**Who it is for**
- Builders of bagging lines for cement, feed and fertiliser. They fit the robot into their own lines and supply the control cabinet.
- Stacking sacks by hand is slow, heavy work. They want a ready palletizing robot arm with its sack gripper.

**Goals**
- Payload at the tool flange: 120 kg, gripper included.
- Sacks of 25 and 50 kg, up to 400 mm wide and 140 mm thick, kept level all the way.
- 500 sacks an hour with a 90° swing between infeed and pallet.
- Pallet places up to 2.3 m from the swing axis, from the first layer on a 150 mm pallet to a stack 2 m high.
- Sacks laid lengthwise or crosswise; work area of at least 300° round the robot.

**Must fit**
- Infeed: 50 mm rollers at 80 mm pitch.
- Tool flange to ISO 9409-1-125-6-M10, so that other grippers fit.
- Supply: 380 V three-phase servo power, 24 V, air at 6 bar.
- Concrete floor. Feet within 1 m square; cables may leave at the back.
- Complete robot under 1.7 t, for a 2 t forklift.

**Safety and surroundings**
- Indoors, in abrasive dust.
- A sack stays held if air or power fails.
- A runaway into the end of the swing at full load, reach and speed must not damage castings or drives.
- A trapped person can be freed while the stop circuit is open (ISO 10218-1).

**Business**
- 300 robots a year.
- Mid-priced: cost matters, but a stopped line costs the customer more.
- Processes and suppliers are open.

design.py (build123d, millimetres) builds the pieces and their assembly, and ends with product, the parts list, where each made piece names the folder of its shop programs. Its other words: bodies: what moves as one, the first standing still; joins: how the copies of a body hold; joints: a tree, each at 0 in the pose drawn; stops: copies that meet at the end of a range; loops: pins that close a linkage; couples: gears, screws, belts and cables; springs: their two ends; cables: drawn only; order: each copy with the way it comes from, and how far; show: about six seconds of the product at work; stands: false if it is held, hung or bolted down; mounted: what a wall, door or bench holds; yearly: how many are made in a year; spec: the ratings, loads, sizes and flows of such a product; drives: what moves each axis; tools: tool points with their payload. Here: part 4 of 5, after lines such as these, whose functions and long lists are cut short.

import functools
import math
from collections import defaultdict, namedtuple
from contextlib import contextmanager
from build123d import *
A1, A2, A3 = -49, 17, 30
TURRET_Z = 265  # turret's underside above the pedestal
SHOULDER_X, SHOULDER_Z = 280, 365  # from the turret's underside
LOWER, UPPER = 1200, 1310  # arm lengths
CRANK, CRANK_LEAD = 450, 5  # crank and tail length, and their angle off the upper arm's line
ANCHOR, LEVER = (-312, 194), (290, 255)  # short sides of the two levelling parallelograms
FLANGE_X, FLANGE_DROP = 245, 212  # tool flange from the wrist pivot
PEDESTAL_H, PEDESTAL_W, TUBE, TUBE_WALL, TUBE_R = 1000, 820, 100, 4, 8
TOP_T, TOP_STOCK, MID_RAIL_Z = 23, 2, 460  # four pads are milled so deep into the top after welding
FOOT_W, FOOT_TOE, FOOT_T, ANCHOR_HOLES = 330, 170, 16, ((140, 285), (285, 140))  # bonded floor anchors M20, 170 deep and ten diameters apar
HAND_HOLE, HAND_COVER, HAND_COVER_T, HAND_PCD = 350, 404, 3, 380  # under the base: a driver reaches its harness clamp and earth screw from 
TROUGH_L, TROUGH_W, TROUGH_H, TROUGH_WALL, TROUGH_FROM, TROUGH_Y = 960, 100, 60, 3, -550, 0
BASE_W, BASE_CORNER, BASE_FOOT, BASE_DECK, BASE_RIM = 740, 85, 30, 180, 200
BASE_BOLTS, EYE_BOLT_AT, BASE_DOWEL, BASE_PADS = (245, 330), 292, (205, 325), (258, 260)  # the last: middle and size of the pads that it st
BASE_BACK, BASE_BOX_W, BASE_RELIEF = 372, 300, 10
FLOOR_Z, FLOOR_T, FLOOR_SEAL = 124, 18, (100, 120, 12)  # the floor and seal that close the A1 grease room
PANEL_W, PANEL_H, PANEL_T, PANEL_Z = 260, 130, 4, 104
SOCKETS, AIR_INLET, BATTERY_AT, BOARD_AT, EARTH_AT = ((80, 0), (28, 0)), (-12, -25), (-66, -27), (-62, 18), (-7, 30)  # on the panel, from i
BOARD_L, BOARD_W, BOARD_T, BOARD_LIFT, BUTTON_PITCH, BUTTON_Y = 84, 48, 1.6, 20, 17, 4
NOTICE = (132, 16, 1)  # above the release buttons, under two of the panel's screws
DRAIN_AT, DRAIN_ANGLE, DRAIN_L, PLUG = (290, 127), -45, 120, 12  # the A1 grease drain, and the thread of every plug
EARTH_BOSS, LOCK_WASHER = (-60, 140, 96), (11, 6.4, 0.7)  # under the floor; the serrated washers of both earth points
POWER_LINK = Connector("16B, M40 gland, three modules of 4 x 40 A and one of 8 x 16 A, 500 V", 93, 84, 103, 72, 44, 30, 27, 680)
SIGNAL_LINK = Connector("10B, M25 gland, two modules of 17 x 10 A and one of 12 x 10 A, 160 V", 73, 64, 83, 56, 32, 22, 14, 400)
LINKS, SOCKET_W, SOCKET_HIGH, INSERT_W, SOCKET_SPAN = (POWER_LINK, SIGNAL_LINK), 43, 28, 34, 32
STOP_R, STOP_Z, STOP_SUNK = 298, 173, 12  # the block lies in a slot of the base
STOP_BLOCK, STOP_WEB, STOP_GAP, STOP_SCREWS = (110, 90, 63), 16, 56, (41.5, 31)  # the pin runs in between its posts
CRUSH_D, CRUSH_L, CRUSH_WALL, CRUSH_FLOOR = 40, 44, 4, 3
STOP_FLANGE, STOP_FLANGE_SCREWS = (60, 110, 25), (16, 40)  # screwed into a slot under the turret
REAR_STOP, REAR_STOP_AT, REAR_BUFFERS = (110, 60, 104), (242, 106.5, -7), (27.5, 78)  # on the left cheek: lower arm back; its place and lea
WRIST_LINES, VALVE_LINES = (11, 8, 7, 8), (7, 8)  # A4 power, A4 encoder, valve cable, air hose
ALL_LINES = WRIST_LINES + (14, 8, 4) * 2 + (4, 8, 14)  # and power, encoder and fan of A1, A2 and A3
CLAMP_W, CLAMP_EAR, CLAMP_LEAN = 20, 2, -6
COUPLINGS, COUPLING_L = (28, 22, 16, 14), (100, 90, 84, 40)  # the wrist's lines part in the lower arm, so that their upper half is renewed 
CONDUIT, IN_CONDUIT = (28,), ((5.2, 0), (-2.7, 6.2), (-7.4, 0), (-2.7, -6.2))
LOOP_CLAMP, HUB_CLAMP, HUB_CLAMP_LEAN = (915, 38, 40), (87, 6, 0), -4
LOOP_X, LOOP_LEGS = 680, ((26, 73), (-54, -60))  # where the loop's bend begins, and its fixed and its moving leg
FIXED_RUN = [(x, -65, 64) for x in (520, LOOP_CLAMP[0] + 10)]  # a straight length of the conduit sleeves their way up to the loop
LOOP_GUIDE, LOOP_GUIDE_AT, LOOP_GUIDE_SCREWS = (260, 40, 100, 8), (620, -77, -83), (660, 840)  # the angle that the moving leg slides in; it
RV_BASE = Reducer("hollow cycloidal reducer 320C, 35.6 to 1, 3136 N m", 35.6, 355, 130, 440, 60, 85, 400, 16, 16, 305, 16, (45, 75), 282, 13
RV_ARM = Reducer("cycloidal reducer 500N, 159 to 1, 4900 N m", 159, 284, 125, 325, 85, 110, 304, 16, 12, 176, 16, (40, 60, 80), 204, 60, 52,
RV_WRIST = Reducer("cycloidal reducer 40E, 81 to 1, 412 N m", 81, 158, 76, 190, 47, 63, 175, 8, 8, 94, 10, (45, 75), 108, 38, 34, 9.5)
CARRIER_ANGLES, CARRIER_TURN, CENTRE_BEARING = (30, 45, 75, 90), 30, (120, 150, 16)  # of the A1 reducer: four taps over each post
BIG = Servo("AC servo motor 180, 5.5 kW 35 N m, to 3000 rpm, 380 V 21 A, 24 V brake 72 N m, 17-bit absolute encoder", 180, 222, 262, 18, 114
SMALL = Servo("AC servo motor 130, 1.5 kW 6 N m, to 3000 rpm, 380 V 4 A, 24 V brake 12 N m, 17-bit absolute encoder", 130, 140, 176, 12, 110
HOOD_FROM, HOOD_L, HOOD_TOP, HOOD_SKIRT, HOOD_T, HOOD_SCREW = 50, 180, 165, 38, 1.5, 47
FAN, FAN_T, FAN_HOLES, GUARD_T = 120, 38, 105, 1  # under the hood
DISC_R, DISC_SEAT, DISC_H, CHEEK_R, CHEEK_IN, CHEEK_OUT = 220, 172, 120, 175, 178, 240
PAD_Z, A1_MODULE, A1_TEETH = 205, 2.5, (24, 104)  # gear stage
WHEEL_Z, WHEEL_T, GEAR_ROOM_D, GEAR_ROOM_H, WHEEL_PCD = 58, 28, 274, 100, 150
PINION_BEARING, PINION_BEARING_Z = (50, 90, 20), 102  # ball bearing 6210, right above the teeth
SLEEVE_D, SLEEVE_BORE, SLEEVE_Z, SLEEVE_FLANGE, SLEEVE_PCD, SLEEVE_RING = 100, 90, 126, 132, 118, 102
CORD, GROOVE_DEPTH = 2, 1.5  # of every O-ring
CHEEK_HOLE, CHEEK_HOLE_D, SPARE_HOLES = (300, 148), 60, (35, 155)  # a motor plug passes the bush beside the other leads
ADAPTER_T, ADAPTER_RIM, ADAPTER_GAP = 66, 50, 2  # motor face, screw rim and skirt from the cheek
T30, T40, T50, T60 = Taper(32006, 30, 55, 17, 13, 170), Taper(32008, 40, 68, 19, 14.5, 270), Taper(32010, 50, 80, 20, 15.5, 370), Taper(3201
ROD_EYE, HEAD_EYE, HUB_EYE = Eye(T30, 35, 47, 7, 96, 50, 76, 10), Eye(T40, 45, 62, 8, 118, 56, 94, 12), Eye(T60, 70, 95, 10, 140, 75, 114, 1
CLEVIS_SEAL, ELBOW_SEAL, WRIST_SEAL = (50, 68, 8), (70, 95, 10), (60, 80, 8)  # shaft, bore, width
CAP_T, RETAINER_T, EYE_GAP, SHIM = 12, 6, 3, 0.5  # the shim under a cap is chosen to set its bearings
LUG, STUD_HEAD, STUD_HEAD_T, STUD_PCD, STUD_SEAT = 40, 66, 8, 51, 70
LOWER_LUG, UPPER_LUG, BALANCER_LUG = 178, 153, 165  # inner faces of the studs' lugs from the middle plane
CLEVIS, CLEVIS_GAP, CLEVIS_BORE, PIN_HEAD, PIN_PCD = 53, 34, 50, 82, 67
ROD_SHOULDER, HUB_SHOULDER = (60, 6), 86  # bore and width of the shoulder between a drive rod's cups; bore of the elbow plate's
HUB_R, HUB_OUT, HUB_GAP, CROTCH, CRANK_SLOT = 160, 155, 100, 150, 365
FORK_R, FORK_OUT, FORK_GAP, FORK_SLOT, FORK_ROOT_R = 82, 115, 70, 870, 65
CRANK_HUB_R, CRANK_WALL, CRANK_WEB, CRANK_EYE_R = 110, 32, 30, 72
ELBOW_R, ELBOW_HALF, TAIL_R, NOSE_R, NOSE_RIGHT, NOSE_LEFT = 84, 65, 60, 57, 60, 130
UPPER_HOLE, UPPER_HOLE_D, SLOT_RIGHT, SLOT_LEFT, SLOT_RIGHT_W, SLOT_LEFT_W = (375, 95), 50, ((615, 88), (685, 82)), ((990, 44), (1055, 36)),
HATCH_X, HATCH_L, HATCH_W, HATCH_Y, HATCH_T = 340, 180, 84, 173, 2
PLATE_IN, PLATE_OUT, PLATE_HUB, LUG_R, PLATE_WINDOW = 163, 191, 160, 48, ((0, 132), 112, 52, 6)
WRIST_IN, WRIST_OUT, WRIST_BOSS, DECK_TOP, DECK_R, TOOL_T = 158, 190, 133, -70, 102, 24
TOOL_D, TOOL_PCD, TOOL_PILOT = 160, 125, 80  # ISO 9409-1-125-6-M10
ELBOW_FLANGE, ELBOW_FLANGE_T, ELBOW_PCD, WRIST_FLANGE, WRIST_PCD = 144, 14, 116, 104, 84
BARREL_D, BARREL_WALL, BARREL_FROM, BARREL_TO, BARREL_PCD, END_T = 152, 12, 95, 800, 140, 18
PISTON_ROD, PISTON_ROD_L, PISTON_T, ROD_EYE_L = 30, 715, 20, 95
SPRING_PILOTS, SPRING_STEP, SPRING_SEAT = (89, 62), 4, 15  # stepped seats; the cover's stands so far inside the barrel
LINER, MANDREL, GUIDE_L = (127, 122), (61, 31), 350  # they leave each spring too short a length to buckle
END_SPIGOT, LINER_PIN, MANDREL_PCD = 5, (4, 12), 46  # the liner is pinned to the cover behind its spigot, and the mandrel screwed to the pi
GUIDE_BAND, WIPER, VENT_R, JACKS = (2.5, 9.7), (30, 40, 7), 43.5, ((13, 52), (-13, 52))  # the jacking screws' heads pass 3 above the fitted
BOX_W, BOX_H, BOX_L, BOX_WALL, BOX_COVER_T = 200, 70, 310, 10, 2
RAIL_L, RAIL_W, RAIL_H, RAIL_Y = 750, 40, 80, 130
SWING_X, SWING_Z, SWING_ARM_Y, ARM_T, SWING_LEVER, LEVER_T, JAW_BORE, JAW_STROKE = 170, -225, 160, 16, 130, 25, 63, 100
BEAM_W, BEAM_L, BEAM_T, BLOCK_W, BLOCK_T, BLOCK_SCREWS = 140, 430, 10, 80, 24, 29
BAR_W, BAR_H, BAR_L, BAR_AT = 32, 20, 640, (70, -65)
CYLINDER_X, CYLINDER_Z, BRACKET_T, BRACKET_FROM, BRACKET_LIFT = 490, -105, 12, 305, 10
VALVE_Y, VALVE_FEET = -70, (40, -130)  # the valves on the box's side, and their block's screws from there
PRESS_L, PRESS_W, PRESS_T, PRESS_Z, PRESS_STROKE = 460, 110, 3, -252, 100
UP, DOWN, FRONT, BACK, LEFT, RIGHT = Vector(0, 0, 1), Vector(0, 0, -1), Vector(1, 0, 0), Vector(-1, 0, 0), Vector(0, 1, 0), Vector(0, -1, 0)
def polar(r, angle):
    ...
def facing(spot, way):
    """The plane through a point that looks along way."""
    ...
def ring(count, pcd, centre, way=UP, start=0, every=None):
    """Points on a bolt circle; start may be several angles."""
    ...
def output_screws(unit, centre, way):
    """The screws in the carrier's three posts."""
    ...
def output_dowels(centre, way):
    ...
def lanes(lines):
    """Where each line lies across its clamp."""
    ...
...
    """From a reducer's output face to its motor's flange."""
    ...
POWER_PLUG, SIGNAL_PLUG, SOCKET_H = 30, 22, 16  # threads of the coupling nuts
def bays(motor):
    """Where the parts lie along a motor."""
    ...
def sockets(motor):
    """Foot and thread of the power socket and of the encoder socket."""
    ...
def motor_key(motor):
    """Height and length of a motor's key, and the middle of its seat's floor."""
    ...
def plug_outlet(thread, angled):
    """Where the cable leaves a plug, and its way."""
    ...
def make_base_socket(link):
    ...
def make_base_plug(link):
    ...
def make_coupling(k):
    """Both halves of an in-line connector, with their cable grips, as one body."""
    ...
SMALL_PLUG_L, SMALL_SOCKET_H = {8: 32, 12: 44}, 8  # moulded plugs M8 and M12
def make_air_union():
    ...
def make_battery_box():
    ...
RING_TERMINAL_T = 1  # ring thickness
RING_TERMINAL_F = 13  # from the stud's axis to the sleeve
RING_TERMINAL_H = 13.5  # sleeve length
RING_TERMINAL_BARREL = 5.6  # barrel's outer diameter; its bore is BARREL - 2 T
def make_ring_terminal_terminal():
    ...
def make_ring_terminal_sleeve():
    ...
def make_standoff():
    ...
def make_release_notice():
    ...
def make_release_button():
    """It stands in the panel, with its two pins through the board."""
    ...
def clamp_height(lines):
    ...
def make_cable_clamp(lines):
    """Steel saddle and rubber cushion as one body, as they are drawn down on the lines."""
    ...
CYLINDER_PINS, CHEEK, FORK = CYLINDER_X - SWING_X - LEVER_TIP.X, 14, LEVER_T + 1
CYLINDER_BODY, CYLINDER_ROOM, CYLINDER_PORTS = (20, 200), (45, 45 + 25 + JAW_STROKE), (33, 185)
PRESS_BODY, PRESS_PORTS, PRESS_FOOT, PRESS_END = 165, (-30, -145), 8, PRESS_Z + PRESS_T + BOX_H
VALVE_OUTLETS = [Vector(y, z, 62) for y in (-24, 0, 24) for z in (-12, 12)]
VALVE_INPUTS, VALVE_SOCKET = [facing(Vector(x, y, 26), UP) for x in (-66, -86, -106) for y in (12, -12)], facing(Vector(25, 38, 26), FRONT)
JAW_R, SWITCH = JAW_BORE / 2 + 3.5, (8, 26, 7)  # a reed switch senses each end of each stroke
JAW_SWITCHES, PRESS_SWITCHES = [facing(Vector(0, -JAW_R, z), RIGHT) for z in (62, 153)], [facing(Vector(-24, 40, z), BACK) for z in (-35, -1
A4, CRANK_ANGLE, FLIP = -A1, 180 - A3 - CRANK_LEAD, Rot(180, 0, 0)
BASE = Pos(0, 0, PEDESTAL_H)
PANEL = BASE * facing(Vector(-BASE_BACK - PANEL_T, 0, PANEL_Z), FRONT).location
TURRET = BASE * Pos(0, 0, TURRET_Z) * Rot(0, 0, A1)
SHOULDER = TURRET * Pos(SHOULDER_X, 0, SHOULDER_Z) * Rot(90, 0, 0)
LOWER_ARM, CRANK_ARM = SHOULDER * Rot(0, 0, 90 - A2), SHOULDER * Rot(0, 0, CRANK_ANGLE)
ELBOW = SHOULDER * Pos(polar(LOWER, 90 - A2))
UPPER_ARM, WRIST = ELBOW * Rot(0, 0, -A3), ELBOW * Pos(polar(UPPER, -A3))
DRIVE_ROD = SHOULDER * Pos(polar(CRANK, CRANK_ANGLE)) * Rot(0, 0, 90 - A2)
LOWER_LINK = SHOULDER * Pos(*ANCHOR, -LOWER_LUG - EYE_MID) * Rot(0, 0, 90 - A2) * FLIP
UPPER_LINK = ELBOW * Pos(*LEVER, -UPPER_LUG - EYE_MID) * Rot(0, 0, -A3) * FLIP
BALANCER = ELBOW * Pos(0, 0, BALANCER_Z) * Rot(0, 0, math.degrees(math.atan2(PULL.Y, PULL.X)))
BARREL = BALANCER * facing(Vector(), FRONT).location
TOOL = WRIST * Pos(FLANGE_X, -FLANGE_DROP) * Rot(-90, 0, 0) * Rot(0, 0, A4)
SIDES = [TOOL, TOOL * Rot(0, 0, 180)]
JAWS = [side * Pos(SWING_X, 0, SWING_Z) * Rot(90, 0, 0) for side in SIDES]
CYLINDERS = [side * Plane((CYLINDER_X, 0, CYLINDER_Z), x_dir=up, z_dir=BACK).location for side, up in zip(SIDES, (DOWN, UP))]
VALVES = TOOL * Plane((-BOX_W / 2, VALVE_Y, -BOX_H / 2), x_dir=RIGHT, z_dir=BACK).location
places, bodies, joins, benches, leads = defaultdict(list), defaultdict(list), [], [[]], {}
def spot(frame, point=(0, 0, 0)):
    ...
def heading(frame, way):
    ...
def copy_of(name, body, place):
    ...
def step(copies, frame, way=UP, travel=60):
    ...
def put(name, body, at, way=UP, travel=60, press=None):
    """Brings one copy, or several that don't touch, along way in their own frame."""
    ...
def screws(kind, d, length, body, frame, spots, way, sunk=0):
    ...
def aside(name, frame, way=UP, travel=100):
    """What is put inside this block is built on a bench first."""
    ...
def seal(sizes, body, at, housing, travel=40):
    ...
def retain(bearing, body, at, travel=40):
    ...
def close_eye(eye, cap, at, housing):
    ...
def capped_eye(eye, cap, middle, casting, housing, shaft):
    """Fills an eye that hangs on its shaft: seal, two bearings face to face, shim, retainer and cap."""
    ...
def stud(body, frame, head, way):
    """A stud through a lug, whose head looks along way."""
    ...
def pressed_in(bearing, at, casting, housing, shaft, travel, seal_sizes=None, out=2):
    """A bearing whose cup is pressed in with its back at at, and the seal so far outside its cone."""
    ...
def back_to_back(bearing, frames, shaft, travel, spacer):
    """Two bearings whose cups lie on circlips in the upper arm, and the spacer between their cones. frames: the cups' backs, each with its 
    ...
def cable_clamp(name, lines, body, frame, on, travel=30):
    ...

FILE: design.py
def buffers(body, frame, spots, way, name="Buffer"):
    put(name, body, [frame * facing(s, way).location for s in spots], UP, 15)


def grease_plug(body, frame, spots, way):
    put("Screw plug", body, [frame * facing(Vector(s), way).location for s in spots], UP, 15)


def earth_tag(at):
    """A ring terminal between a washer, whose underside lies at at, and a serrated one."""
    put("Washer M6", "frame", at)
    tag = at * Pos(0, 0, 1.6)
    step([copy_of("Earth tag", "frame", tag), copy_of("Earth tag sleeve", "frame", tag)], tag, UP, 20)
    put("Lock washer", "frame", tag * Pos(0, 0, RING_TERMINAL_T), UP, 20)
    return tag


def reducer(size, unit, case_at, output_at, fixed, moving, way, travel, *more):
    s, name = inside(unit), f"{size} reducer"
    parts = [copy_of(f"{name} case", fixed, case_at), copy_of(f"{name} seal", fixed, case_at * Pos(0, 0, s.front)), copy_of(f"{name} carrier", moving, output_at),
             copy_of(f"{name} O-ring", fixed, case_at * Pos(0, 0, unit.flange_to + CASE_RING)),
             *[copy_of(f"{name} bearing", fixed, case_at * Pos(0, 0, z)) for z in (s.discs[0] - s.bearing, s.discs[2])],
             *[copy_of(f"{name} disc", moving, output_at * Pos(side * ECCENTRIC, 0, z + 0.5)) for side, z in zip((1, -1), s.discs)],
             *[copy_of(f"{name} crankshaft", moving, output_at * Pos(p)) for p in cranks(unit)]]
    ring_ = copy_of(f"O-ring {unit.o_ring}", moving, output_at * Pos(0, 0, CORD / 4))
    with aside(parts[0], case_at, way, travel):
        step(parts + [copy_of(*part) for part in more], case_at)
        if unit is RV_ARM:
            put("Dowel 12x24", moving, [output_at * Pos(p) for p in output_dowels((0, 0, -11), UP)], DOWN, 20, parts[2])
        step([ring_], case_at, DOWN, 100 if more else 20)


def hood(body, at):
    with aside(f"hood {len(places['Fan hood']) + 1}", at, UP, 140):
        put("Fan hood", body, at)
        put("Fan", body, at * FLIP, UP, 130)
        put("Finger guard", body, at * Pos(0, 0, HOOD_T))
        screws("Button screw", 4, 8, body, at, [(*p, HOOD_T + GUARD_T) for p in fan_screws()], UP)
        put("Finger guard", body, at * FLIP * Pos(0, 0, FAN_T), UP, 90)
        screws("Button screw", 4, 6, body, at, [(*p, -FAN_T - GUARD_T) for p in fan_screws()], DOWN)
    for way in (LEFT, RIGHT):
        screws("Button screw", 5, 10, body, at, [way * (HOOD_HALF + HOOD_T) + Vector(x, 0, -z) for x, z in HOOD_HOLES], way)


def servo(axis, motor, body, at, gear, gear_z, hood_side=None, elbow=None):
    """A motor with its gear and hood, its screws and its plugs. elbow: the way an angled power plug points."""
    size, s, rotor = "Main" if motor is BIG else "Wrist", bays(motor), f"{axis} rotor"
    (screw, length, grip), (height, long, floor) = shaft_screw(motor), motor_key(motor)
    with aside(f"{axis} motor", at, UP, 170):
        step([*[copy_of(f"{size} motor {part}", body, at) for part in ("frame", "stator", "brake", "encoder")], copy_of(f"{size} motor rotor", rotor, at),
              *[copy_of(f"{size} motor bearing", body, at * Pos(0, 0, z)) for z in (s.front[0], s.rear[0])]], at)
        put(f"O-ring {s.o_ring}", body, at * Pos(0, 0, CORD / 4), DOWN, 100)
        put(f"Key {motor.key}x{height}", rotor, at * facing(floor, FRONT).location, UP, 15)
        if axis == "A1":
            with aside("pinion", at, DOWN, 90):
                pinion, race = put(gear, rotor, at * Pos(0, 0, gear_z)), at * Pos(0, 0, PINION_BEARING_Z - PAD_Z)
                step([copy_of("Pinion bearing outer ring", body, race), inner := copy_of("Pinion bearing inner ring", rotor, race)], race, UP, 110)
                joins.append([inner, pinion, "press"])
        else:
            put(gear, rotor, at * Pos(0, 0, gear_z), DOWN, 90)
        screws("Screw", screw, length, rotor, at, [(0, 0, gear_z)], DOWN, -gear_z - motor.shaft_l - grip)
        if hood_side:
            hood(body, at * Plane(hood_side * (HOOD_TOP - HOOD_T) + UP * (HOOD_FROM + HOOD_L / 2), x_dir=UP, z_dir=hood_side).location)
    put(f"Screw M{motor.screw}x{30 if motor is BIG else 25}", body, [at * Pos(p) for p in motor_screws(motor, (0, 0, motor.flange), UP)], UP, 45)
    for kind, (foot, thread), turn in zip(("power", "encoder"), sockets(motor), (elbow, None)):
        plug = at * facing(foot + RIGHT * (SOCKET_H - 10), RIGHT).location * Rot(0, 0, turn or 0)
        put(f"Angled {kind} plug" if turn else f"{kind.capitalize()} plug", body, plug, UP, 20)
        end, way = plug_outlet(thread, bool(turn))
        leads[f"{axis} {kind}"] = [body, spot(plug, end), heading(plug, -way)]


def grease_ports(body, frame, spots, way):
    """A nipple, and a screw that plugs the outlet."""
    put("Grease nipple", body, frame * facing(spots[0], way).location, UP, 20)
    screws("Screw", 6, 8, body, frame, spots[1:], way)


# ---- Pedestal
TURNS, TIERS = [Rot(0, 0, 90 * k) for k in range(4)], (FOOT_T + TUBE / 2, MID_RAIL_Z, PEDESTAL_H - TOP_T - TUBE / 2)
put("Pedestal foot", "frame", [turn * Pos(-PEDESTAL_W / 2, -PEDESTAL_W / 2) for turn in TURNS])
put("Pedestal leg", "frame", [turn * Pos(-LEG_AT, -LEG_AT, FOOT_T) for turn in TURNS])
for tier in TIERS:
    if tier == TIERS[2]:
        put("Cable trough", "frame", facing(Vector(TROUGH_FROM, TROUGH_Y, MID_RAIL_Z + (TUBE + TROUGH_H) / 2), FRONT).location, LEFT, 80)
    for k, turn in enumerate(TURNS):
        rail = put("Pedestal rail", "frame", turn * Plane((-PEDESTAL_RAIL_L / 2, -LEG_AT, tier), x_dir=LEFT, z_dir=FRONT).location, BACK, 130)
        joins += [[rail, f"Pedestal {part}-{(k + n) % 4 + 1}", "weld"] for n in (0, 1) for part in ["leg"] + ["foot"] * (tier == TIERS[0])]
        joins += [[rail, "Pedestal top-1", "weld"]] * (tier == TIERS[2]) + [[rail, "Cable trough-1", "weld"]] * (tier == MID_RAIL_Z and k % 2)
put("Pedestal top", "frame", Pos(0, 0, PEDESTAL_H - TOP_T))
joins += [[f"Pedestal leg-{k}", other, "weld"] for k in range(1, 5) for other in (f"Pedestal foot-{k}", "Pedestal top-1")]

# ---- Base
put("Dowel 12x24", "frame", [BASE * Pos(p) for p in base_dowels(-11)], press="Pedestal top-1")
with aside("base", BASE, UP, 60):
    put("Base", "frame", BASE)
    cable_clamp("Harness clamp", ALL_LINES, "frame", BASE, BASE_SEAT)
    BASE_EARTH = earth_tag(BASE * facing(Vector(EARTH_BOSS), DOWN).location * Rot(0, 0, 180))
    put("Earth screw", "frame", BASE_EARTH * Pos(0, 0, RING_TERMINAL_T + LOCK_WASHER[2]), UP, 25)
    grease_plug("frame", BASE, [DRAIN - DRAIN_WAY * 3], DRAIN_WAY)
put("Washer M20", "frame", [BASE * Pos(p) for p in base_bolts(BASE_FOOT)])
screws("Screw", 20, 55, "frame", BASE, base_bolts(BASE_FOOT + 3), UP)
put("Eye bolt", "frame", [BASE * turn * Pos(EYE_BOLT_AT, EYE_BOLT_AT, BASE_FOOT) for turn in TURNS])
STOP = BASE * Pos(-STOP_R, 0, STOP_Z)
put("Stop block", "frame", STOP)
screws("Screw", 12, 70, "frame", BASE, stop_screws(STOP_Z + STOP_BLOCK[2]), UP, 12)
for on in CRUSH_SEATS:
    put("Crush cup", "frame", STOP * on.location)
    screws("Button screw", 5, 10, "frame", STOP * on.location, [(0, 0, CRUSH_FLOOR)], UP)
BOARD = PANEL * Pos(*BOARD_AT, PANEL_T + BOARD_LIFT + BOARD_T) * Rot(0, 180, 0)
with aside("panel", PANEL, DOWN):
    put("Connector panel", "frame", PANEL)
    put("Release button", "frame", [PANEL * Pos(BOARD_AT[0] - x, BOARD_AT[1] + y) * FLIP for x, y in BUTTONS])
    put("Button nut", "frame", [PANEL * Pos(BOARD_AT[0] - x, BOARD_AT[1] + y, PANEL_T) for x, y in BUTTONS])
    put("Standoff", "frame", [PANEL * Pos(*p, PANEL_T) for p in BOARD_SCREWS])
    screws("Button screw", 3, 8, "frame", PANEL, [(*p, 0) for p in BOARD_SCREWS], DOWN)
    put("Brake board", "frame", BOARD, DOWN)
    screws("Button screw", 3, 8, "frame", PANEL, [(*p, PANEL_T + BOARD_LIFT + BOARD_T) for p in BOARD_SCREWS], UP)
    joins += [[f"Release button-{k + 1}", "Brake board-1", "solder"] for k in range(len(BUTTONS))]
    for name, p in zip(("Base", "Signal"), SOCKETS):
        put(f"{name} socket", "frame", PANEL * Pos(*p) * FLIP)
    put("Battery box", "frame", PANEL * Pos(*BATTERY_AT) * FLIP)
    screws("Screw", 4, 8, "frame", PANEL, [(*p, -4) for p in SOCKET_SCREWS + BATTERY_SCREWS], DOWN)
    put("Air union", "frame", PANEL * Pos(*AIR_INLET) * FLIP)
    put("Union nut", "frame", PANEL * Pos(*AIR_INLET, PANEL_T))
    EARTH = earth_tag(PANEL * Pos(*EARTH_AT, PANEL_T) * Rot(0, 0, -90))
    put("Earth stud", "frame", EARTH * Pos(0, 0, RING_TERMINAL_T + LOCK_WASHER[2]))
    CABINET_EARTH = earth_tag(PANEL * Pos(*EARTH_AT) * FLIP * Rot(0, 0, 90))
    put("Earth nut", "frame", CABINET_EARTH * Pos(0, 0, RING_TERMINAL_T + LOCK_WASHER[2]))
put("Release notice", "frame", PANEL * Pos(-(PANEL_W / 2 - 10) / 2, PANEL_H / 2 - 10) * FLIP)
screws("Screw", 6, 12, "frame", BASE, [s + BACK * (NOTICE[2] * (s.Y < 1 and s.Z > PANEL_Z)) for s in panel_screws(-BASE_BACK - PANEL_T)], BACK)  # two of them hold the notice
for name, p in zip(("Base", "Signal"), SOCKETS):
    put(f"{name} plug", "frame", PANEL * Pos(*p, -SOCKET_HIGH) * FLIP)

# ---- A1
WHEEL = TURRET * Rot(0, 0, 180 / A1_TEETH[1])
seal(FLOOR_SEAL, "frame", BASE * Pos(0, 0, FLOOR_Z - FLOOR_SEAL[2]), "Base-1", -100)
CARRIER = TURRET * Rot(0, 0, CARRIER_TURN) * FLIP
reducer("Base", RV_BASE, BASE * Pos(0, 0, TURRET_Z) * FLIP, CARRIER, "frame", "turret", DOWN, 100, ("Base reducer centre gear", "A1 wheel", WHEEL * FLIP),
        *[("Base reducer centre bearing", "turret", CARRIER * Pos(0, 0, z)) for z in CENTRE_BEARINGS])
screws("Screw", RV_BASE.screw, 45, "frame", BASE, flange_screws(RV_BASE, TURRET_Z - RV_BASE.flange_from), UP)
put("A1 wheel", "A1 wheel", WHEEL * Pos(0, 0, WHEEL_Z))
screws("Screw", 8, 40, "A1 wheel", WHEEL, ring(6, WHEEL_PCD, (0, 0, WHEEL_Z + WHEEL_T)), UP)
with aside("turret", TURRET, UP, 130):
    put("Turret", "turret", TURRET)
    put("Stop pin", "turret", TURRET * Pos(STOP_PIN_AT), DOWN, 20)
    screws("Screw", 16, 55, "turret", TURRET * Pos(STOP_PIN_AT), corner_spots(*STOP_FLANGE_SCREWS, -STOP_FLANGE[2]), DOWN)
    stud("turret", TURRET, ANCHOR_STUD, RIGHT)
    stud("turret", TURRET, BALANCER_STUD, LEFT)
screws("Screw", RV_BASE.out_screw, 120, "turret", TURRET, TURRET_SCREWS, UP, 20)
put(f"O-ring {SLEEVE_RING}", "turret", TURRET * Pos(0, 0, SLEEVE_Z - GROOVE_DEPTH + CORD / 2), UP, 20)
with aside("cable sleeve", TURRET, UP, 300):
    put("Cable sleeve", "turret", TURRET * Pos(0, 0, SLEEVE_Z))
    for mouth in (Pos(0, 0, SLEEVE_Z + 8), Pos(0, 0, SLEEVE_Z + CABLE_SLEEVE.start) * FLIP):
        put("Sleeve bush", "turret", TURRET * mouth, UP, 20, "Cable sleeve-1")
screws("Screw", 6, 16, "turret", TURRET, ring(4, SLEEVE_PCD, (0, 0, SLEEVE_Z + 8), UP, 45), UP)
grease_ports("turret", TURRET, TURRET_PORTS, UP)
for way in (RIGHT, LEFT):
    put("Cable bush", "turret", TURRET * facing(Vector(CHEEK_HOLE[0], 0, CHEEK_HOLE[1]) + way * (CHEEK_OUT - 2), way).location, UP, 30, "Turret-1")
buffers("turret", TURRET, buffer_spots(), UP)
cable_clamp("Harness clamp", ALL_LINES, "turret", TURRET, TURRET_SEAT)
REAR = TURRET * REAR_STOP_SEAT
put("Dowel 12x24", "turret", [REAR * Pos(p + DOWN * 12) for p in REAR_DOWELS], UP, 20, "Turret-1")
put("Rear stop", "turret", REAR, UP, 20)
screws("Screw", 16, 130, "turret", REAR, [p + UP * REAR_STOP[2] for p in REAR_SCREWS], UP)
buffers("turret", REAR, REAR_BUFFER_SPOTS, RIGHT)
A1_MOTOR = TURRET * Pos(PAD)
servo("A1", BIG, "turret", A1_MOTOR, "A1 pinion", PINION_Z - PAD_Z, BACK, -90)

# ---- Shoulder
COUPLED = LOWER_ARM * LOWER_SEAT.location
with aside("lower arm", LOWER_ARM, FRONT, 480):
    put("Lower arm", "lower arm", LOWER_ARM)
    with aside("couplings", LOWER_ARM, LEFT, 190):
        clamp = put("Coupling clamp", "lower arm", COUPLED)
        for name, y in zip(("Power", "Encoder", "Signal", "Hose"), lanes(COUPLINGS)):
            joins.append([put(f"{name} coupling", "lower arm", COUPLED * facing(Vector(0, y, clamp_height(COUPLINGS) / 2), FRONT).location, UP, 70), clamp, "clamp"])
    screws("Button screw", 5, 10, "lower arm", COUPLED, clamp_screws(COUPLINGS, z=CLAMP_EAR), UP)
    guide = copy_of("Loop guide", "lower arm", LOWER_ARM * Pos(LOOP_GUIDE_AT))
    benches[-1].append({"put": [guide], "path": [[far * v for v in heading(LOWER_ARM, way)] for way, far in ((UP, 33), (FRONT, 700))]})
    screws("Countersunk screw", 4, 35, "lower arm", LOWER_ARM, GUIDE_HEADS, RIGHT)
    loop_clamp = copy_of("Conduit clamp", "lower arm", LOWER_ARM * LOOP_SEAT.location)
    benches[-1].append({"put": [loop_clamp], "path": [[far * v for v in heading(LOWER_ARM, way)] for way, far in ((RIGHT, 20), (DOWN, 30), (RIGHT, 140))]})
    screws("Button screw", 5, 10, "lower arm", LOWER_ARM, clamp_screws(CONDUIT, LOOP_SEAT, CLAMP_EAR), LOOP_SEAT.z_dir)
    buffers("lower arm", LOWER_ARM, ARM_BUFFER_SPOTS[:2], LEFT)
    buffers("lower arm", LOWER_ARM, ARM_BUFFER_SPOTS[2:], LEFT, "Tall buffer")
    grease_plug("lower arm", LOWER_ARM, [(0, 0, HUB_GAP)], DOWN)
    with aside("crank", CRANK_ARM):
        put("Crank", "crank", CRANK_ARM)
        grease_plug("crank", CRANK_ARM, [(0, 0, CRANK_WALL - HUB_OUT)], UP)
    benches[-1][-1] = {"put": ["@crank"], "path": [[far * v for v in heading(LOWER_ARM, way)] for way, far in ((UP, 60), (LEFT, 400))]}
    LEG = LOWER_ARM * Pos(0, 0, 2 - HUB_OUT)
    step([copy_of("Leg bearing outer ring", "lower arm", LEG), copy_of("Leg bearing inner ring", "crank", LEG)], LEG, DOWN, 40)
joins += [["Leg bearing outer ring-1", "Lower arm-1", "press"], ["Leg bearing inner ring-1", "Crank-1", "press"]]

SHOULDER_MOTORS = {}
for axis, body, link, way, turn in (("A2", "lower arm", LOWER_ARM, UP, 0), ("A3", "crank", CRANK_ARM, DOWN, 180)):
    face = facing(way * HUB_OUT, way).location
    adapter = SHOULDER * face * Pos(0, 0, RV_ARM.flange_from) * Rot(0, 0, turn)
    reducer("Arm", RV_ARM, SHOULDER * face, link * face, "turret", body, UP, 120)
    screws("Screw", RV_ARM.out_screw, 140, body, link * face, output_screws(RV_ARM, (0, 0, RV_ARM.length), UP), UP, RV_ARM.out_screw)
    put("Motor adapter", "turret", adapter)
    screws("Screw", RV_ARM.screw, 70, "turret", adapter, ADAPTER_SCREWS, UP, 2)
    grease_ports("turret", adapter, ADAPTER_PORTS, UP)
    SHOULDER_MOTORS[axis] = adapter * Pos(0, 0, ADAPTER_T)
    servo(axis, BIG, "turret", SHOULDER_MOTORS[axis], "Arm input gear", -motor_face(RV_ARM), LEFT)

# ---- Upper arm and elbow
NOSE, KNUCKLE = UPPER_ARM * Pos(UPPER, 0), LOWER_ARM * Pos(LOWER, 0)
HATCH = UPPER_ARM * facing(Vector(HATCH_X, HATCH_Y - 2, 0), LEFT).location
with aside("upper arm", UPPER_ARM, LEFT, 300):
    put("Upper arm", "upper arm", UPPER_ARM)
    back_to_back(T60, [(UPPER_ARM * turn * Pos(0, 0, ELBOW_CONE - T60.width), ELBOW_SEAL) for turn in (Pos(), FLIP)], "lower arm", 50, ("Elbow spacer", KNUCKLE, DOWN, 110))
    back_to_back(T50, [(NOSE * Pos(0, 0, NOSE_CONES[0] - T50.width), None), (NOSE * FLIP * Pos(0, 0, NOSE_CONES[1] - T50.width), WRIST_SEAL)], "wrist", 60, ("Wrist spacer", WRIST, DOWN, 160))
    cable_clamp("Arm clamp", WRIST_LINES, "upper arm", UPPER_ARM, UPPER_SEAT, 140)
    cable_clamp("Conduit clamp", CONDUIT, "upper arm", UPPER_ARM, HUB_SEAT, 60)
    put("Arm hatch", "upper arm", HATCH)
    screws("Button screw", 5, 10, "upper arm", UPPER_ARM, hatch_screws(HATCH_Y - 2 + HATCH_T), LEFT)
put("Elbow shaft", "lower arm", KNUCKLE, UP, 350)
screws("Screw", 10, 30, "lower arm", KNUCKLE, ring(8, ELBOW_PCD, (0, 0, FORK_OUT + ELBOW_FLANGE_T)), UP)
put("Elbow sleeve", "lower arm", KNUCKLE * FLIP, UP, 190)
HUB = ELBOW * FLIP * Pos(0, 0, PLATE_HUB)
with aside("elbow plate", ELBOW, DOWN, 100):
    put("Elbow plate", "elbow plate", ELBOW)
    stud("elbow plate", ELBOW, (*LEVER, -UPPER_LUG), UP)
    stud("elbow plate", ELBOW, (*ANCHOR, -LOWER_LUG), UP)
    pressed_in(T60, HUB * Pos(0, 0, HUB_CUP) * FLIP, "Elbow plate-1", "elbow plate", "lower arm", 50, ELBOW_SEAL)
put("Plate spacer", "lower arm", HUB * Pos(0, 0, HUB_CUP), UP, 50)
pressed_in(T60, HUB * Pos(0, 0, HUB_CUP + HUB_EYE.between), "Elbow plate-1", "elbow plate", "lower arm", 50)
retain(T60, "lower arm", KNUCKLE * FLIP * Pos(0, 0, PLATE_HUB + cone_stack(HUB_EYE)))
close_eye(HUB_EYE, "Elbow cap", HUB, "elbow plate")

# ---- Drive rod
FORKS = (("crank", CRANK_ARM * Pos(CRANK, 0), DRIVE_ROD), ("upper arm", UPPER_ARM * Pos(TAIL), DRIVE_ROD * Pos(LOWER, 0)))
with aside("drive rod", CRANK_ARM, FRONT, 220):
    put("Drive rod", "drive rod", DRIVE_ROD)
    for body, _, eye in FORKS:
        for turn in (Pos(), FLIP):
            pressed_in(T40, eye * turn * Pos(0, 0, ROD_SHOULDER[1] / 2), "Drive rod-1", "drive rod", body, 45, CLEVIS_SEAL, 1)
for body, fork, _ in FORKS:
    put("Clevis pin", body, fork * Pos(0, 0, CLEVIS) * FLIP, DOWN, 115)
    screws("Screw", 6, 16, body, fork, ring(6, PIN_PCD, (0, 0, CLEVIS + STUD_HEAD_T)), UP, 4)
    bush = fork * Pos(0, 0, -CLEVIS_CONE) * FLIP
    with aside(f"{body} bush", bush, UP, 48):
        put("Clevis bush", body, bush)
        put(f"Shim {T40.bore}", body, bush * Pos(0, 0, BUSH_BORE - SHIM), DOWN, 30)
    screws("Screw", 12, 30, body, bush, [(0, 0, BUSH_FLOOR)], UP)

# ---- Wrist
A4_MOTOR, A4_FACE = WRIST * facing(DECK, LEFT).location, WRIST * facing(Vector(FLANGE_X, TOOL_T - FLANGE_DROP), LEFT).location
with aside("wrist", WRIST, DOWN, 260):
    put("Wrist housing", "wrist", WRIST)
    stud("wrist", WRIST, (*LEVER, -UPPER_LUG), UP)
    with aside("wrist drive", TOOL, DOWN, 50):
        put("Tool flange", "tool", TOOL)
        reducer("Wrist", RV_WRIST, A4_FACE, TOOL * Pos(0, 0, TOOL_T), "wrist", "tool", UP, 30)
        screws("Screw", RV_WRIST.out_screw, 80, "tool", TOOL, output_screws(RV_WRIST, (0, 0, TOOL_T + RV_WRIST.length), UP), UP, RV_WRIST.out_screw)
    screws("Screw", RV_WRIST.screw, 30, "wrist", A4_FACE, flange_screws(RV_WRIST, RV_WRIST.flange_from), DOWN)
    grease_ports("wrist", WRIST, WRIST_PORTS, LEFT)
    cable_clamp("Hose clamp", VALVE_LINES, "wrist", WRIST, WRIST_SEAT)
    servo("A4", SMALL, "wrist", A4_MOTOR, "Wrist input gear", -motor_face(RV_WRIST), elbow=210)
put("Wrist shaft", "wrist", WRIST, DOWN, 250)
screws("Screw", 8, 20, "wrist", WRIST, ring(6, WRIST_PCD, (0, 0, WRIST_SHAFT.start), DOWN), DOWN, 8)
retain(T50, "wrist", WRIST * Pos(0, 0, NOSE_CONES[0]))
put("End cover", "upper arm", NOSE * Pos(0, 0, NOSE_RIGHT - 10), UP, 25, "Upper arm-1")

# ---- Levelling rods
for name, body, link, length, shafts in (("Lower levelling rod", "lower rod", LOWER_LINK, LOWER, ("turret", "elbow plate")), ("Upper levelling rod", "upper rod", UPPER_LINK, UPPER, ("elbow plate", "wrist"))):
    rod = put(name, body, link)
    for x, shaft in zip((0, length), shafts):
        capped_eye(ROD_EYE, "Rod cap", link * Pos(x, 0), rod, body, shaft)

# ---- Balancer: it is greased, closed in a press against its springs, and jacked out to length by two fully threaded M12 x 70 screws in its head, which give way to plugs once both caps are on
PISTON_PLACE, COVER, BALANCER_EYE = BARREL * Pos(0, 0, PISTON_AT), BARREL * Pos(0, 0, BARREL_TO), BALANCER * Pos(BALANCER_SPAN, 0)
with aside("balancer", BALANCER, UP, 80):
    put("Balancer rod", "balancer rod", PISTON_PLACE)
    put("Balancer piston", "balancer rod", PISTON_PLACE, DOWN)
    screws("Screw", 16, 45, "balancer rod", PISTON_PLACE, [(0, 0, -PISTON_T)], DOWN)
    joins.append([put("Guide band", "balancer rod", PISTON_PLACE * Pos(0, 0, PISTON_GROOVE[1] + 0.15), UP, 30), "Balancer piston-1", "snap"])
    put("Spring mandrel", "balancer rod", PISTON_PLACE * Pos(0, 0, PILOTS_H), UP, PISTON_ROD_L + 20)
    screws("Screw", 5, 45, "balancer rod", PISTON_PLACE, MANDREL_SCREWS, DOWN)
    put("Inner spring", "balancer", PISTON_PLACE * Pos(0, 0, SPRING_STEP), UP, PISTON_ROD_L + 20)
    put("Outer spring", "balancer", PISTON_PLACE, UP, PISTON_ROD_L + 20)
    with aside("balancer cover", COVER, UP, GUIDE_L + 120):
        put("Balancer cover", "balancer", COVER)
        put("Guide bush", "balancer", COVER * Pos(0, 0, END_COVER.start), DOWN, 40, "Balancer cover-1")
        put("Wiper", "balancer", COVER * Pos(0, 0, END_NOSE - WIPER[2]), UP, 20, "Balancer cover-1")
        put("Grease nipple", "balancer", COVER * Pos(END_PORTS[0]), UP, 20)
        put("Breather", "balancer", COVER * Pos(END_PORTS[1]), UP, 20)
        put("Spring liner", "balancer", COVER * Pos(0, 0, -END_SPIGOT - GUIDE_L), DOWN, 40)
        for way in (LEFT, RIGHT):
            put("Dowel 4x12", "balancer", COVER * facing(way * (LINER[0] / 2 - 0.3 - LINER_PIN[1]) + UP * LINER_PIN_Z, way).location, UP, 20, "Balancer cover-1")
    put("Balancer barrel", "balancer", BARREL * Pos(0, 0, BARREL_FROM), DOWN, BARREL_L + 20)
    screws("Screw", 6, 30, "balancer", COVER, barrel_screws((0, 0, END_T), UP), UP)
    put("Balancer head", "balancer", BALANCER, BACK)
    screws("Screw", 6, 30, "balancer", BALANCER, barrel_screws((BARREL_FROM - END_T, 0, 0), FRONT), BACK)
    put("Stud bolt M16x60", "balancer rod", PISTON_PLACE * Pos(0, 0, PISTON_ROD_L + 30))
    put("Balancer eye", "balancer rod", BALANCER_EYE, FRONT)
capped_eye(HEAD_EYE, "Balancer cap", BALANCER, "Balancer head-1", "balancer", "lower arm")
capped_eye(ROD_EYE, "Rod cap", BALANCER_EYE, "Balancer eye-1", "balancer rod", "turret")
grease_plug("balancer", BALANCER, [(BARREL_FROM - END_T - 3.5, *at) for at in JACKS], BACK)
for on in SIDE_SEATS:
    cable_clamp("Arm clamp", WRIST_LINES, "upper arm", UPPER_ARM, on)
HAND = BASE * Pos(0, 0, -TOP_T - HAND_COVER_T)
put("Hand cover", "frame", HAND, DOWN, 150)
put("Screw M6x12", "frame", [HAND * facing(s, DOWN).location for s in HAND_TAPS.spots], UP, 150)

# ---- Gripper
with aside("gripper box", TOOL, DOWN):
    put("Gripper box", "tool", TOOL)
    put("Centring ring", "tool", TOOL, press="Gripper box-1")
    put("Dowel 10x16", "tool", TOOL * Pos(TOOL_DOWEL + DOWN * 9), press="Gripper box-1")
    cable_clamp("Hose clamp", VALVE_LINES, "tool", TOOL, BOX_SEAT)
    for end in BOX_ENDS:
        put("Box cover", "tool", TOOL * end.location)
        screws("Button screw", 4, 8, "tool", TOOL * end.location, [(*p, BOX_COVER_T) for p in COVER_SCREWS], UP)
    put("Valve block", "tool", VALVES)
    screws("Screw", 5, 16, "tool", TOOL, [p + BACK * 8 for p in VALVE_SCREWS], BACK)
    put("Switch plug", "tool", [VALVES * on.location for on in VALVE_INPUTS], UP, 15)
put("Gripper plug", "tool", VALVES * VALVE_SOCKET.location, UP, 15)
screws("Screw", 10, 25, "tool", TOOL, ring(6, TOOL_PCD, (0, 0, -BOX_H)), DOWN, BOX_H - BOX_WALL)
PRESS = TOOL * Pos(0, 0, -BOX_H)
step([copy_of("Press cylinder", "tool", PRESS), copy_of("Press slide", "press plate", PRESS), *[copy_of("Press switch", "tool", PRESS * on.location) for on in PRESS_SWITCHES]], PRESS, DOWN)
screws("Screw", 6, 16, "tool", TOOL, [p + DOWN * PRESS_FOOT for p in PRESS_SCREWS], DOWN)
put("Press plate", "press plate", TOOL * Pos(0, 0, PRESS_Z), DOWN)
screws("Button screw", 8, 12, "press plate", TOOL, [(*p, PRESS_Z) for p in PRESS_HOLES], DOWN)
put("Gripper rail", "tool", [TOOL * Pos(0, side * RAIL_Y, RAIL_TOP - RAIL_H / 2) for side in (1, -1)], DOWN)
screws("Screw", 8, 90, "tool", TOOL, [p + DOWN * RAIL_H for p in BOX_SCREWS], DOWN)
for k, (side, jaw, cylinder) in enumerate(zip(SIDES, JAWS, CYLINDERS), 1):
    body, pivot = f"jaw {k}", side * Pos(CYLINDER_X, 0, CYLINDER_Z)
    put("Bracket pad", "tool", [side * Pos(BRACKET_X, y, RAIL_TOP) for y in (-RAIL_Y, RAIL_Y)])
    with aside(f"bracket {k}", side, UP, 70):
        put("Cylinder bracket", "tool", side * Pos(0, 0, RAIL_TOP + BRACKET_LIFT))
        put("Pivot bracket", "tool", pivot, DOWN)
        screws("Screw", 6, 16, "tool", side, [p + UP * (RAIL_TOP + BRACKET_LIFT - 5) for p in PIVOT_SCREWS], DOWN)
    screws("Screw", 8, 100, "tool", side, [p + UP * RAIL_UNDER for p in BRACKET_SCREWS], DOWN)
    with aside(body, side, DOWN, 130):
        shaft = put("Swing shaft", body, jaw)
        put("Lever key", body, jaw * facing(SHAFT_KEYS[1], FRONT).location, UP, 15)
        put("Swing lever", body, jaw * Pos(0, 0, -LEVER_T / 2), UP, 200)
        put("Set screw M6x12", body, jaw * facing(BACK * (SWING_D / 2 + 12), BACK).location, UP, 25)
        for end, key in ((1, SHAFT_KEYS[2]), (-1, SHAFT_KEYS[0])):
            block = jaw * Rot(0, 90 - 90 * end, 0) * Pos(0, 0, BLOCK_IN)
            step([outer := copy_of("Swing bearing outer ring", "tool", block), inner := copy_of("Swing bearing inner ring", body, block)], block, UP, 70)
            joins += [[outer, put("Bearing block", "tool", block, UP, 70), "press"], [inner, shaft, "press"]]
            put("Key 8x7", body, jaw * facing(key, FRONT).location, UP, 15)
            put("Swing arm", body, jaw * Pos(0, 0, key.Z - ARM_T / 2), UP * end, 40)
            put("Set screw M6x12", body, jaw * facing(Vector(-SWING_BEARING[0] / 2 - 12, 0, key.Z), BACK).location, UP, 25)
        bar = jaw * Pos(*BAR_AT)
        with aside(f"comb {k}", bar, RIGHT, 90):
            put("Tine bar", body, bar)
            for z in TINE_SPOTS:
                with aside(f"tine {len(places['Tine']) + 1}", bar, RIGHT, 50):
                    put("Tine", body, bar * Pos(0, 0, z))
                    put("Thin nut M16", body, bar * facing(Vector(0, -BAR_H / 2, z), RIGHT).location, DOWN, 55)
            put("Thin nut M16", body, [bar * facing(Vector(0, BAR_H / 2, z), LEFT).location for z in TINE_SPOTS], UP, 25)
        screws("Screw", 8, 50, body, bar, [(-BAR_W / 2, 0, z) for z in (-SWING_ARM_Y, SWING_ARM_Y)], BACK)
        put("Gripper beam", "tool", side * Pos(SWING_X, 0, RAIL_UNDER - BEAM_T), Vector(LEVER_TIP.X, 0, LEVER_TIP.Y), 90)
        step([copy_of("Jaw cylinder", f"cylinder {k}", cylinder), copy_of("Jaw piston", f"piston {k}", cylinder),
              *[copy_of("Jaw switch", f"cylinder {k}", cylinder * on.location) for on in JAW_SWITCHES]], side, UP)
        put("Shoulder screw", f"piston {k}", cylinder * facing(Vector(0, -FORK / 2 - CHEEK, CYLINDER_PINS), RIGHT).location)
    put("Screw M8x110", "tool", [side * Pos(p + FRONT * SWING_X) for p in corner_spots(BLOCK_SCREWS, RAIL_Y, RAIL_TOP)], UP, 140)
    put("Shoulder screw", "tool", pivot * facing(RIGHT * (FORK / 2 + CHEEK), RIGHT).location)

# ==== Harness
cables = []


def via(body, frame, *stops):
    """Points of a cable's way, each a place and a direction in the frame."""
    return [[body, spot(frame, s[:3]), heading(frame, s[3:])] for s in stops]


def cable(d, *runs, finish="black rubber"):
    cables.append({"d": d, "finish": finish, "through": [point for run in runs for point in run]})


def clamped(body, frame, on, lines, k):
    return via(body, frame * on.location, *[(x, lanes(lines)[k], clamp_height(lines) / 2, 1, 0, 0) for x in (-CLAMP_W / 2, CLAMP_W / 2)])


def riser(pin, lane, k):
    """From a pin behind the connector panel through the base's clamp, round a loop and up the sleeve to the turret's clamp: a metre of free line takes the A1 twist."""
    (x, y, _), out, z = Vector(lane).rotate(Axis.Z, A1), lanes(ALL_LINES)[k], 24 + 16 * (k % 2)
    return (via("frame", PANEL, (*pin, 0, 0, 1)) + clamped("frame", BASE, BASE_SEAT, ALL_LINES, k)
            + via("frame", BASE, (45, -115 - 0.8 * out, z + 10, 1, -0.3, -0.1), (185 + 0.6 * out, -20, z, 0, 1, 0), (x + 85, y + 70 + 0.3 * out, z, -1, -0.2, 0), (x, y, FLOOR_Z - FLOOR_T - 6, 0, 0, 1))
            + via("turret", TURRET, (*lane, SLEEVE_Z + 8, 0, 0, 1)) + clamped("turret", TURRET, TURRET_SEAT, ALL_LINES, k))


def power_pin(k):
    return SOCKETS[0][0] + (k % 2 - 0.5) * 16, (k // 2 - 1.5) * 20, 15


def signal_pin(k):
    return SOCKETS[1][0] + (k % 2 - 0.5) * 16, (k // 2 - 2) * 12, 15


def to_cheek(pin, lane, k, side, hole):
    """On over the turret's tub and out through a cheek; side: 1 left, -1 right."""
    x, z = CHEEK_HOLE[0] + hole[0], CHEEK_HOLE[1] + hole[1]
    return riser(pin, lane, k) + via("turret", TURRET, (x, side * (CHEEK_IN - 10), z, 0, side, 0), (x, side * (CHEEK_OUT + 4), z, 0, side, 0))


def fan_end(motor, way):
    """Along a flute of the motor and up to the fan; way: the side that the hood is on."""
    a, across = 72, UP.cross(way)
    return via("turret", motor, (*((way - across) * a + UP * 75), 0, 0, 1), (*(way * 112 - across * 74 + UP * 125), *way), (*(way * 142 - across * (FAN / 2) + UP * 125), *across))


cable(14, to_cheek(power_pin(0), (-14, -4), 4, -1, (-9, 7)), via("turret", TURRET, (235, -335, 110, -1, -0.2, -0.4), (130, -335, 100, -1, 0, 0.5), (0, -289, 290, 0, 0, 1)), [leads["A1 power"]])
cable(8, to_cheek(signal_pin(0), (14, -4), 5, -1, (-10, -7)), via("turret", TURRET, (235, -322, 92, -1, -0.2, -0.4), (120, -352, 92, -1, 0, 0.5), (0, -335, 380, 0, 0, 1)), [leads["A1 encoder"]])
for axis, side, k in (("A2", -1, 1), ("A3", 1, 2)):
    cable(14, to_cheek(power_pin(k), (-14, 11) if side < 0 else (-14, 26), 7 if side < 0 else 12, side, (8, 7)), via("turret", TURRET, (295, side * 400, 140, 0, side, 0)), [leads[f"{axis} power"]])
    cable(8, to_cheek(signal_pin(k), (14, 10 if side < 0 else 30), 8 if side < 0 else 11, side, (10, -7)), via("turret", TURRET, (295, side * 440, 110, 0, side, 0), (SHOULDER_X, side * 548, 220, 0, 0, 1)), [leads[f"{axis} encoder"]])
    cable(4, to_cheek(signal_pin(k + 4), (26, 16 if side < 0 else 24), 9 if side < 0 else 10, side, (3, -15)),
          via("turret", TURRET, (SHOULDER_X - side * 105, side * 325, 230, 0, 0, 1), (SHOULDER_X - side * 105, side * 330, 390, 0, 0, 1)), fan_end(SHOULDER_MOTORS[axis], LEFT))
# The A1 fan's lead lies on the disc, round the foot of the motor's pad and below the crank's sweep
cable(4, riser(signal_pin(7), (26, 3), 6),
      via("turret", TURRET, (142, -2, 191, 0, -1, 0.7), (98, -46, 193, -1, -0.6, -0.3), (25, -62, 139, -1, 0, -0.1), (-70, -62, 135, -1, 0, 0), (-108, -90, 200, 0, -0.2, 1)), fan_end(A1_MOTOR, BACK))


def coupling_end(k, side):
    return via("lower arm", COUPLED, (side * COUPLING_L[k] / 2, lanes(COUPLINGS)[k], clamp_height(COUPLINGS) / 2, 1, 0, 0))


# The wrist's lines run past the shoulder axis to their couplings
for k, (pin, lane) in enumerate(((power_pin(3), (-14, -30)), (signal_pin(3), (-14, -18)), (signal_pin(4), (0, -28)), ((*AIR_INLET, 24), (0, -17)))):
    z = 84 - 11.5 * k
    cable(WRIST_LINES[k], riser(pin, lane, k), via("turret", TURRET, (205, -z, 250, 0.7, -0.1, 1), (255, -z, 340, 0.4, 0, 1)), via("lower arm", LOWER_ARM, (120, -40, z, 1, -0.3, -0.2)),
          coupling_end(k, -1), finish="yellow plastic" if k == 3 else "black rubber")


def elbow_loop(u=0, v=0):
    """The conduit's way, or that of a line so far off its middle: down from the lower arm's clamp, round the loop, up the guide and onto the hub.
    The hub winds up 190 of it between 27 and 157 degrees."""
    fixed, moving = (Vector(LOOP_X, *leg) for leg in LOOP_LEGS)
    across, radius, lift = (moving - fixed).normalized(), (moving - fixed).length / 2, clamp_height(CONDUIT) / 2

    def through(body, frame, normal, *stops):
        return via(body, frame, *[(*Plane(at, x_dir=normal, z_dir=way).from_local_coords((u, v)), *way) for at, way in stops])

    def held(on):
        return [(on.from_local_coords((x, 0, lift)), on.x_dir) for x in (-CLAMP_W / 2, CLAMP_W / 2)]
    bend = [((fixed + moving) / 2 - (across * c + FRONT * s) * radius, across * s + BACK * c) for turn in range(0, 181, 45) for c, s, _ in [polar(1, turn)]]
    return (through("lower arm", LOWER_ARM, FRONT.cross(across), *held(LOOP_SEAT), (fixed + FRONT * 80, BACK), *bend, (moving + FRONT * 140, FRONT))
            + through("upper arm", UPPER_ARM, DOWN, *held(HUB_SEAT)))


cable(*CONDUIT, elbow_loop(), finish="black plastic")
cable(*CONDUIT, via("lower arm", LOWER_ARM, *[(*at, 1, 0, 0) for at in FIXED_RUN]), finish="black plastic")

def to_wrist(k):
    """From its coupling up a corner of the lower arm, through the conduit and the upper arm, along its right side, and in a free loop under the wrist's pivot."""
    across, leave, (u, v) = lanes(WRIST_LINES)[k], SLOT_RIGHT[0][0] + 12 + 15 * k, IN_CONDUIT[k]
    return (coupling_end(k, 1) + via("lower arm", LOWER_ARM, *[(x, y + v, z - u, 1, 0, 0) for x, y, z in FIXED_RUN], (LOOP_CLAMP[0] + 57 - v, -20, 52 - u, 0, 1, -0.3)) + elbow_loop(u, v)
            + via("upper arm", UPPER_ARM, (180, 80, -across, 1, 0, 0)) + clamped("upper arm", UPPER_ARM, UPPER_SEAT, WRIST_LINES, k)
            + via("upper arm", UPPER_ARM, (leave - 75, 86, 0, 1, 0, 0), (leave, 85, 55, 0.7, 0, 1))
            + [point for on in SIDE_SEATS for point in clamped("upper arm", UPPER_ARM, on, WRIST_LINES, k)]
            + via("upper arm", UPPER_ARM, (UPPER - 150 + 0.65 * across, -20 + 0.75 * across, 82, 1, -0.85, 0.1)) + via("wrist", WRIST, (5, -92 + across, 100, 1, 0, 0.1)))


cable(11, to_wrist(0), via("wrist", WRIST, (125, -55, 100, 1, 0.9, 0)), [leads["A4 power"]])
cable(8, to_wrist(1), via("wrist", WRIST, (100, -35, 120, 0.6, 1, 0.15), (195, 70, 150, 1, 0.5, 0)), [leads["A4 encoder"]])
# The valves' cable and the air hose cross A4 in a short loop between two clamps, which face the same way at A4 = 0: it wraps half round the reducer at either end
for k, end, finish in ((0, via("tool", TOOL, (-55, -165, 8, -0.4, -1, 0), (-94, -200, 5, -1, 0, 0)) + via("tool", VALVES * VALVE_SOCKET.location, *[(0, 0, SMALL_PLUG_L[12] + z, 0, 0, -1) for z in (28, 0)]), "black rubber"),
                       (1, via("tool", TOOL, (-75, -155, 20, -1, -0.3, 0)) + via("tool", VALVES, (100, 14, 10, 0, -1, 0.4), (48, -14, 30, -1, 0, 0)), "yellow plastic")):
    cable(VALVE_LINES[k], to_wrist(k + 2), via("wrist", WRIST, (100, -62 + 10 * k, 134, 1, 0.45, 0.1), (190, -40 + 10 * k, 126, 1, 0, -0.2)), clamped("wrist", WRIST, WRIST_SEAT, VALVE_LINES, k),
          via("tool", TOOL, (-100, -140, 38 + 10 * k, -0.1, -1, -0.2), (-15, -235, 30 + 10 * k, 1, 0, 0), (62, -180, 18 + 8 * k, 0, 1, -0.2)), clamped("tool", TOOL, BOX_SEAT, VALVE_LINES, k),
          end, finish=finish)

# Air from the valves to the three cylinders
for k, (outlet, port) in enumerate(zip(VALVE_OUTLETS, CYLINDER_PORTS * 2 + PRESS_PORTS)):
    start, lane = via("tool", VALVES, (*outlet, 0, 0, 1)), -68 - 8 * (k % 2)
    if k < 2:
        way = via("tool", TOOL, (110 * k - 375, -88, 14 * k - 92, -1, 0, -0.3 - 0.5 * k)) + via("cylinder 2", CYLINDERS[1], (0, JAW_R + 14, port, 0, -1, 0))
    elif k < 4:
        way = via("tool", TOOL, (-198 - 12 * (k % 2), lane - 8, 12 * (k % 2) - 78, 0, -0.2, -1), (-162, lane - 14, -110, 1, 0, 0), (230, lane - 14, -110, 1, 0, 0)) + via("cylinder 1", CYLINDERS[0], (0, JAW_R + 14, port, 0, -1, 0))
    else:
        way = via("tool", TOOL, (-225, -100, -80, 0, 0, -1), (-160, -100, -118 - 10 * (k % 2), 1, 0, 0), *[(-75, -70, -175, 0, 0.3, -1)] * (k % 2)) + via("tool", PRESS, (-38, -46, port, 1, 0, 0))
    cable(8 if k < 4 else 6, start, way, finish="yellow plastic")

# Each reed switch has a lead to its input on the valve block. The leads rise beside the rail, clear of the lever's sweep; those of the far jaw lie in the rail's slots
SWITCHES = [("tool", PRESS * on.location) for on in PRESS_SWITCHES] + [(f"cylinder {k}", CYLINDERS[k - 1] * on.location) for k in (2, 1) for on in JAW_SWITCHES]
for k, ((body, switch), socket) in enumerate(zip(SWITCHES, VALVE_INPUTS)):
    y, z, second = VALVE_Y - socket.origin.X, socket.origin.Y - BOX_H / 2, k % 2
    x, slot = 4 * k - 210, RAIL_TOP - RAIL_H * (1 + 2 * second) / 4
    if k < 2:
        way = [(-85, 65, -160, -0.3, 0.3, 1)] * second + [(-150, 90, -105 - 20 * second, -1, 0, 0)]
    elif k < 4:
        way = [(90 * second - 380, 88, -105, 1, 0, 0)]
    else:
        way = [(375 - 90 * second, 90, slot, -1, 0.3, 0), *[(along, RAIL_Y - 13, slot, -1, 0, 0) for along in (200, -60)], (-150, 100, slot, -1, 0, 0)]
    cable(3, via(body, switch, (0, 0, SWITCH[2], 0, 0, 1)), via("tool", TOOL, *way, (x, 95, z - 30, 0, 0, 1), (x, y + 30, z, 0, -1, 0)), via("tool", VALVES * socket.location, (0, 0, SMALL_PLUG_L[8], 0, 0, -1)))

# Earth, brake board and battery, and the lines from the cabinet
cable(4, via("frame", EARTH, (RING_TERMINAL_F + RING_TERMINAL_H, 0, RING_TERMINAL_BARREL / 2, 1, 0, 0)), via("frame", PANEL, (5, -12, 35, 0.4, 0, 1), (50, 0, 60, 1, 0, 0), (*power_pin(4), 0, 0, -1)), finish="green plastic")
cable(4, via("frame", BASE_EARTH, (RING_TERMINAL_F + RING_TERMINAL_H, 0, RING_TERMINAL_BARREL / 2, 1, 0, 0)), via("frame", BASE, (-230, 100, 85, -1, 0, 0)), via("frame", PANEL, (*power_pin(5), 0, 0, -1)), finish="green plastic")
cable(5, via("frame", PANEL, (*signal_pin(8), 0, 0, 1), (-5, 10, 60, -1, 0, 0)), via("frame", BOARD, (BOARD_PLUGS[0], PLUG_Y, -BOARD_PLUG_H, 0, 0, 1)))
cable(7, via("frame", PANEL, (*power_pin(6), 0, 0, 1), (10, 8, 85, -1, 0, 0)), via("frame", BOARD, (BOARD_PLUGS[1], PLUG_Y, -BOARD_PLUG_H, 0, 0, 1)))
cable(3, via("frame", PANEL, (*BATTERY_AT, 0, 0, 0, 1), (-20, -20, 55, 1, 0, 0), (*signal_pin(9), 0, 0, -1)))


def to_trough(d, y, out):
    """Down behind the base from a gland that stands so far out, and along the trough."""
    return via("frame", Pos(), (-BASE_BACK - out - max(70, 3.5 * d), y, PEDESTAL_H + 10, 0, 0, -1), *[(x, y / 2 - 15, MID_RAIL_Z + TUBE / 2 + TROUGH_H + d / 2 + 1, 1, 0, 0) for x in (-260, LEG_AT)])


for link, (x, y) in zip(LINKS, SOCKETS):
    out = SOCKET_HIGH + link.hood + link.gland_l
    cable(link.lead, via("frame", PANEL, (x, y, -out, 0, 0, -1)), to_trough(link.lead, x, out))
cable(8, via("frame", PANEL, (*AIR_INLET, -14, 0, 0, -1)), to_trough(8, AIR_INLET[0], 14), finish="yellow plastic")
cable(4, via("frame", CABINET_EARTH, (RING_TERMINAL_F + RING_TERMINAL_H, 0, RING_TERMINAL_BARREL / 2, 1, 0, 0)), via("frame", PANEL, (0, -14, -24, 0.2, 0, -1)), to_trough(4, 4, 50), finish="green plastic")


def copies(name, piece):
    return [place * piece for place in places[name]]


if __name__ == "__main__":
    assembly = Compound(children=[
        *copies("Pedestal foot", make_pedestal_foot()),  # Pedestal foot
        *copies("Pedestal leg", make_pedestal_leg()),  # Pedestal leg
        *copies("Pedestal rail", make_pedestal_rail()),  # Pedestal rail
        *copies("Cable trough", make_cable_trough()),  # Cable trough
        *copies("Pedestal top", make_pedestal_top()),  # Pedestal top
        *copies("Hand cover", make_hand_cover()),  # Hand cover
        *copies("Dowel 12x24", make_dowel(12, 24)),  # Dowel 12x24
        *copies("Base", make_base()),  # Base
        *copies("Harness clamp", make_cable_clamp(ALL_LINES)),  # Harness clamp
        *copies("Arm clamp", make_cable_clamp(WRIST_LINES)),  # Arm clamp
        *copies("Hose clamp", make_cable_clamp(VALVE_LINES)),  # Hose clamp
        *copies("Conduit clamp", make_cable_clamp(CONDUIT)),  # Conduit clamp
        *copies("Coupling clamp", make_cable_clamp(COUPLINGS)),  # Coupling clamp
        *copies("Power coupling", make_coupling(0)),  # Power coupling
        *copies("Encoder coupling", make_coupling(1)),  # Encoder coupling
        *copies("Signal coupling", make_coupling(2)),  # Signal coupling
        *copies("Hose coupling", make_coupling(3)),  # Hose coupling
        *copies("Loop guide", make_loop_guide()),  # Loop guide
        *copies("Earth screw", make_cap_screw(6, 12)),  # Earth screw
        *copies("Screw plug", make_set_screw(PLUG, 10)),  # Screw plug
        *copies("Washer M20", tube(37, 21, 3)),  # Washer M20
        *copies("Eye bolt", make_eye_bolt()),  # Eye bolt
        *copies("Stop block", make_stop_block()),  # Stop block
        *copies("Crush cup", make_crush_cup()),  # Crush cup
        *copies("Connector panel", make_connector_panel()),  # Connector panel
        *copies("Release button", make_release_button()),  # Release button
        *copies("Release notice", make_release_notice()),  # Release notice
        *copies("Button nut", make_nut(BUTTON_D, 14, 2.5)),  # Button nut
        *copies("Standoff", make_standoff()),  # Standoff
        *copies("Brake board", make_brake_board()),  # Brake board
        *copies("Base socket", make_base_socket(POWER_LINK)),  # Base socket
        *copies("Signal socket", make_base_socket(SIGNAL_LINK)),  # Signal socket
        *copies("Battery box", make_battery_box()),  # Battery box
        *copies("Air union", make_air_union()),  # Air union
        *copies("Union nut", make_nut(16, 24, 8)),  # Union nut
        *copies("Washer M6", tube(12, 6.4, 1.6)),  # Washer M6
        *copies("Earth tag", make_ring_terminal_terminal()),  # Earth tag
        *copies("Earth tag sleeve", make_ring_terminal_sleeve()),  # Earth tag sleeve
        *copies("Lock washer", tube(*LOCK_WASHER)),  # Lock washer
        *copies("Earth stud", make_cap_screw(6, 20)),  # Earth stud
        *copies("Earth nut", make_nut(6, 10, 5.2)),  # Earth nut
        *copies("Base plug", make_base_plug(POWER_LINK)),  # Base plug
        *copies("Signal plug", make_base_plug(SIGNAL_LINK)),  # Signal plug
        *copies("Seal 100x120x12", make_shaft_seal(100, 120, 12)),  # Seal 100x120x12
        *copies("Base reducer case", make_reducer_case(RV_BASE)),  # Base reducer case
        *copies("Base reducer seal", make_reducer_seal(RV_BASE)),  # Base reducer seal
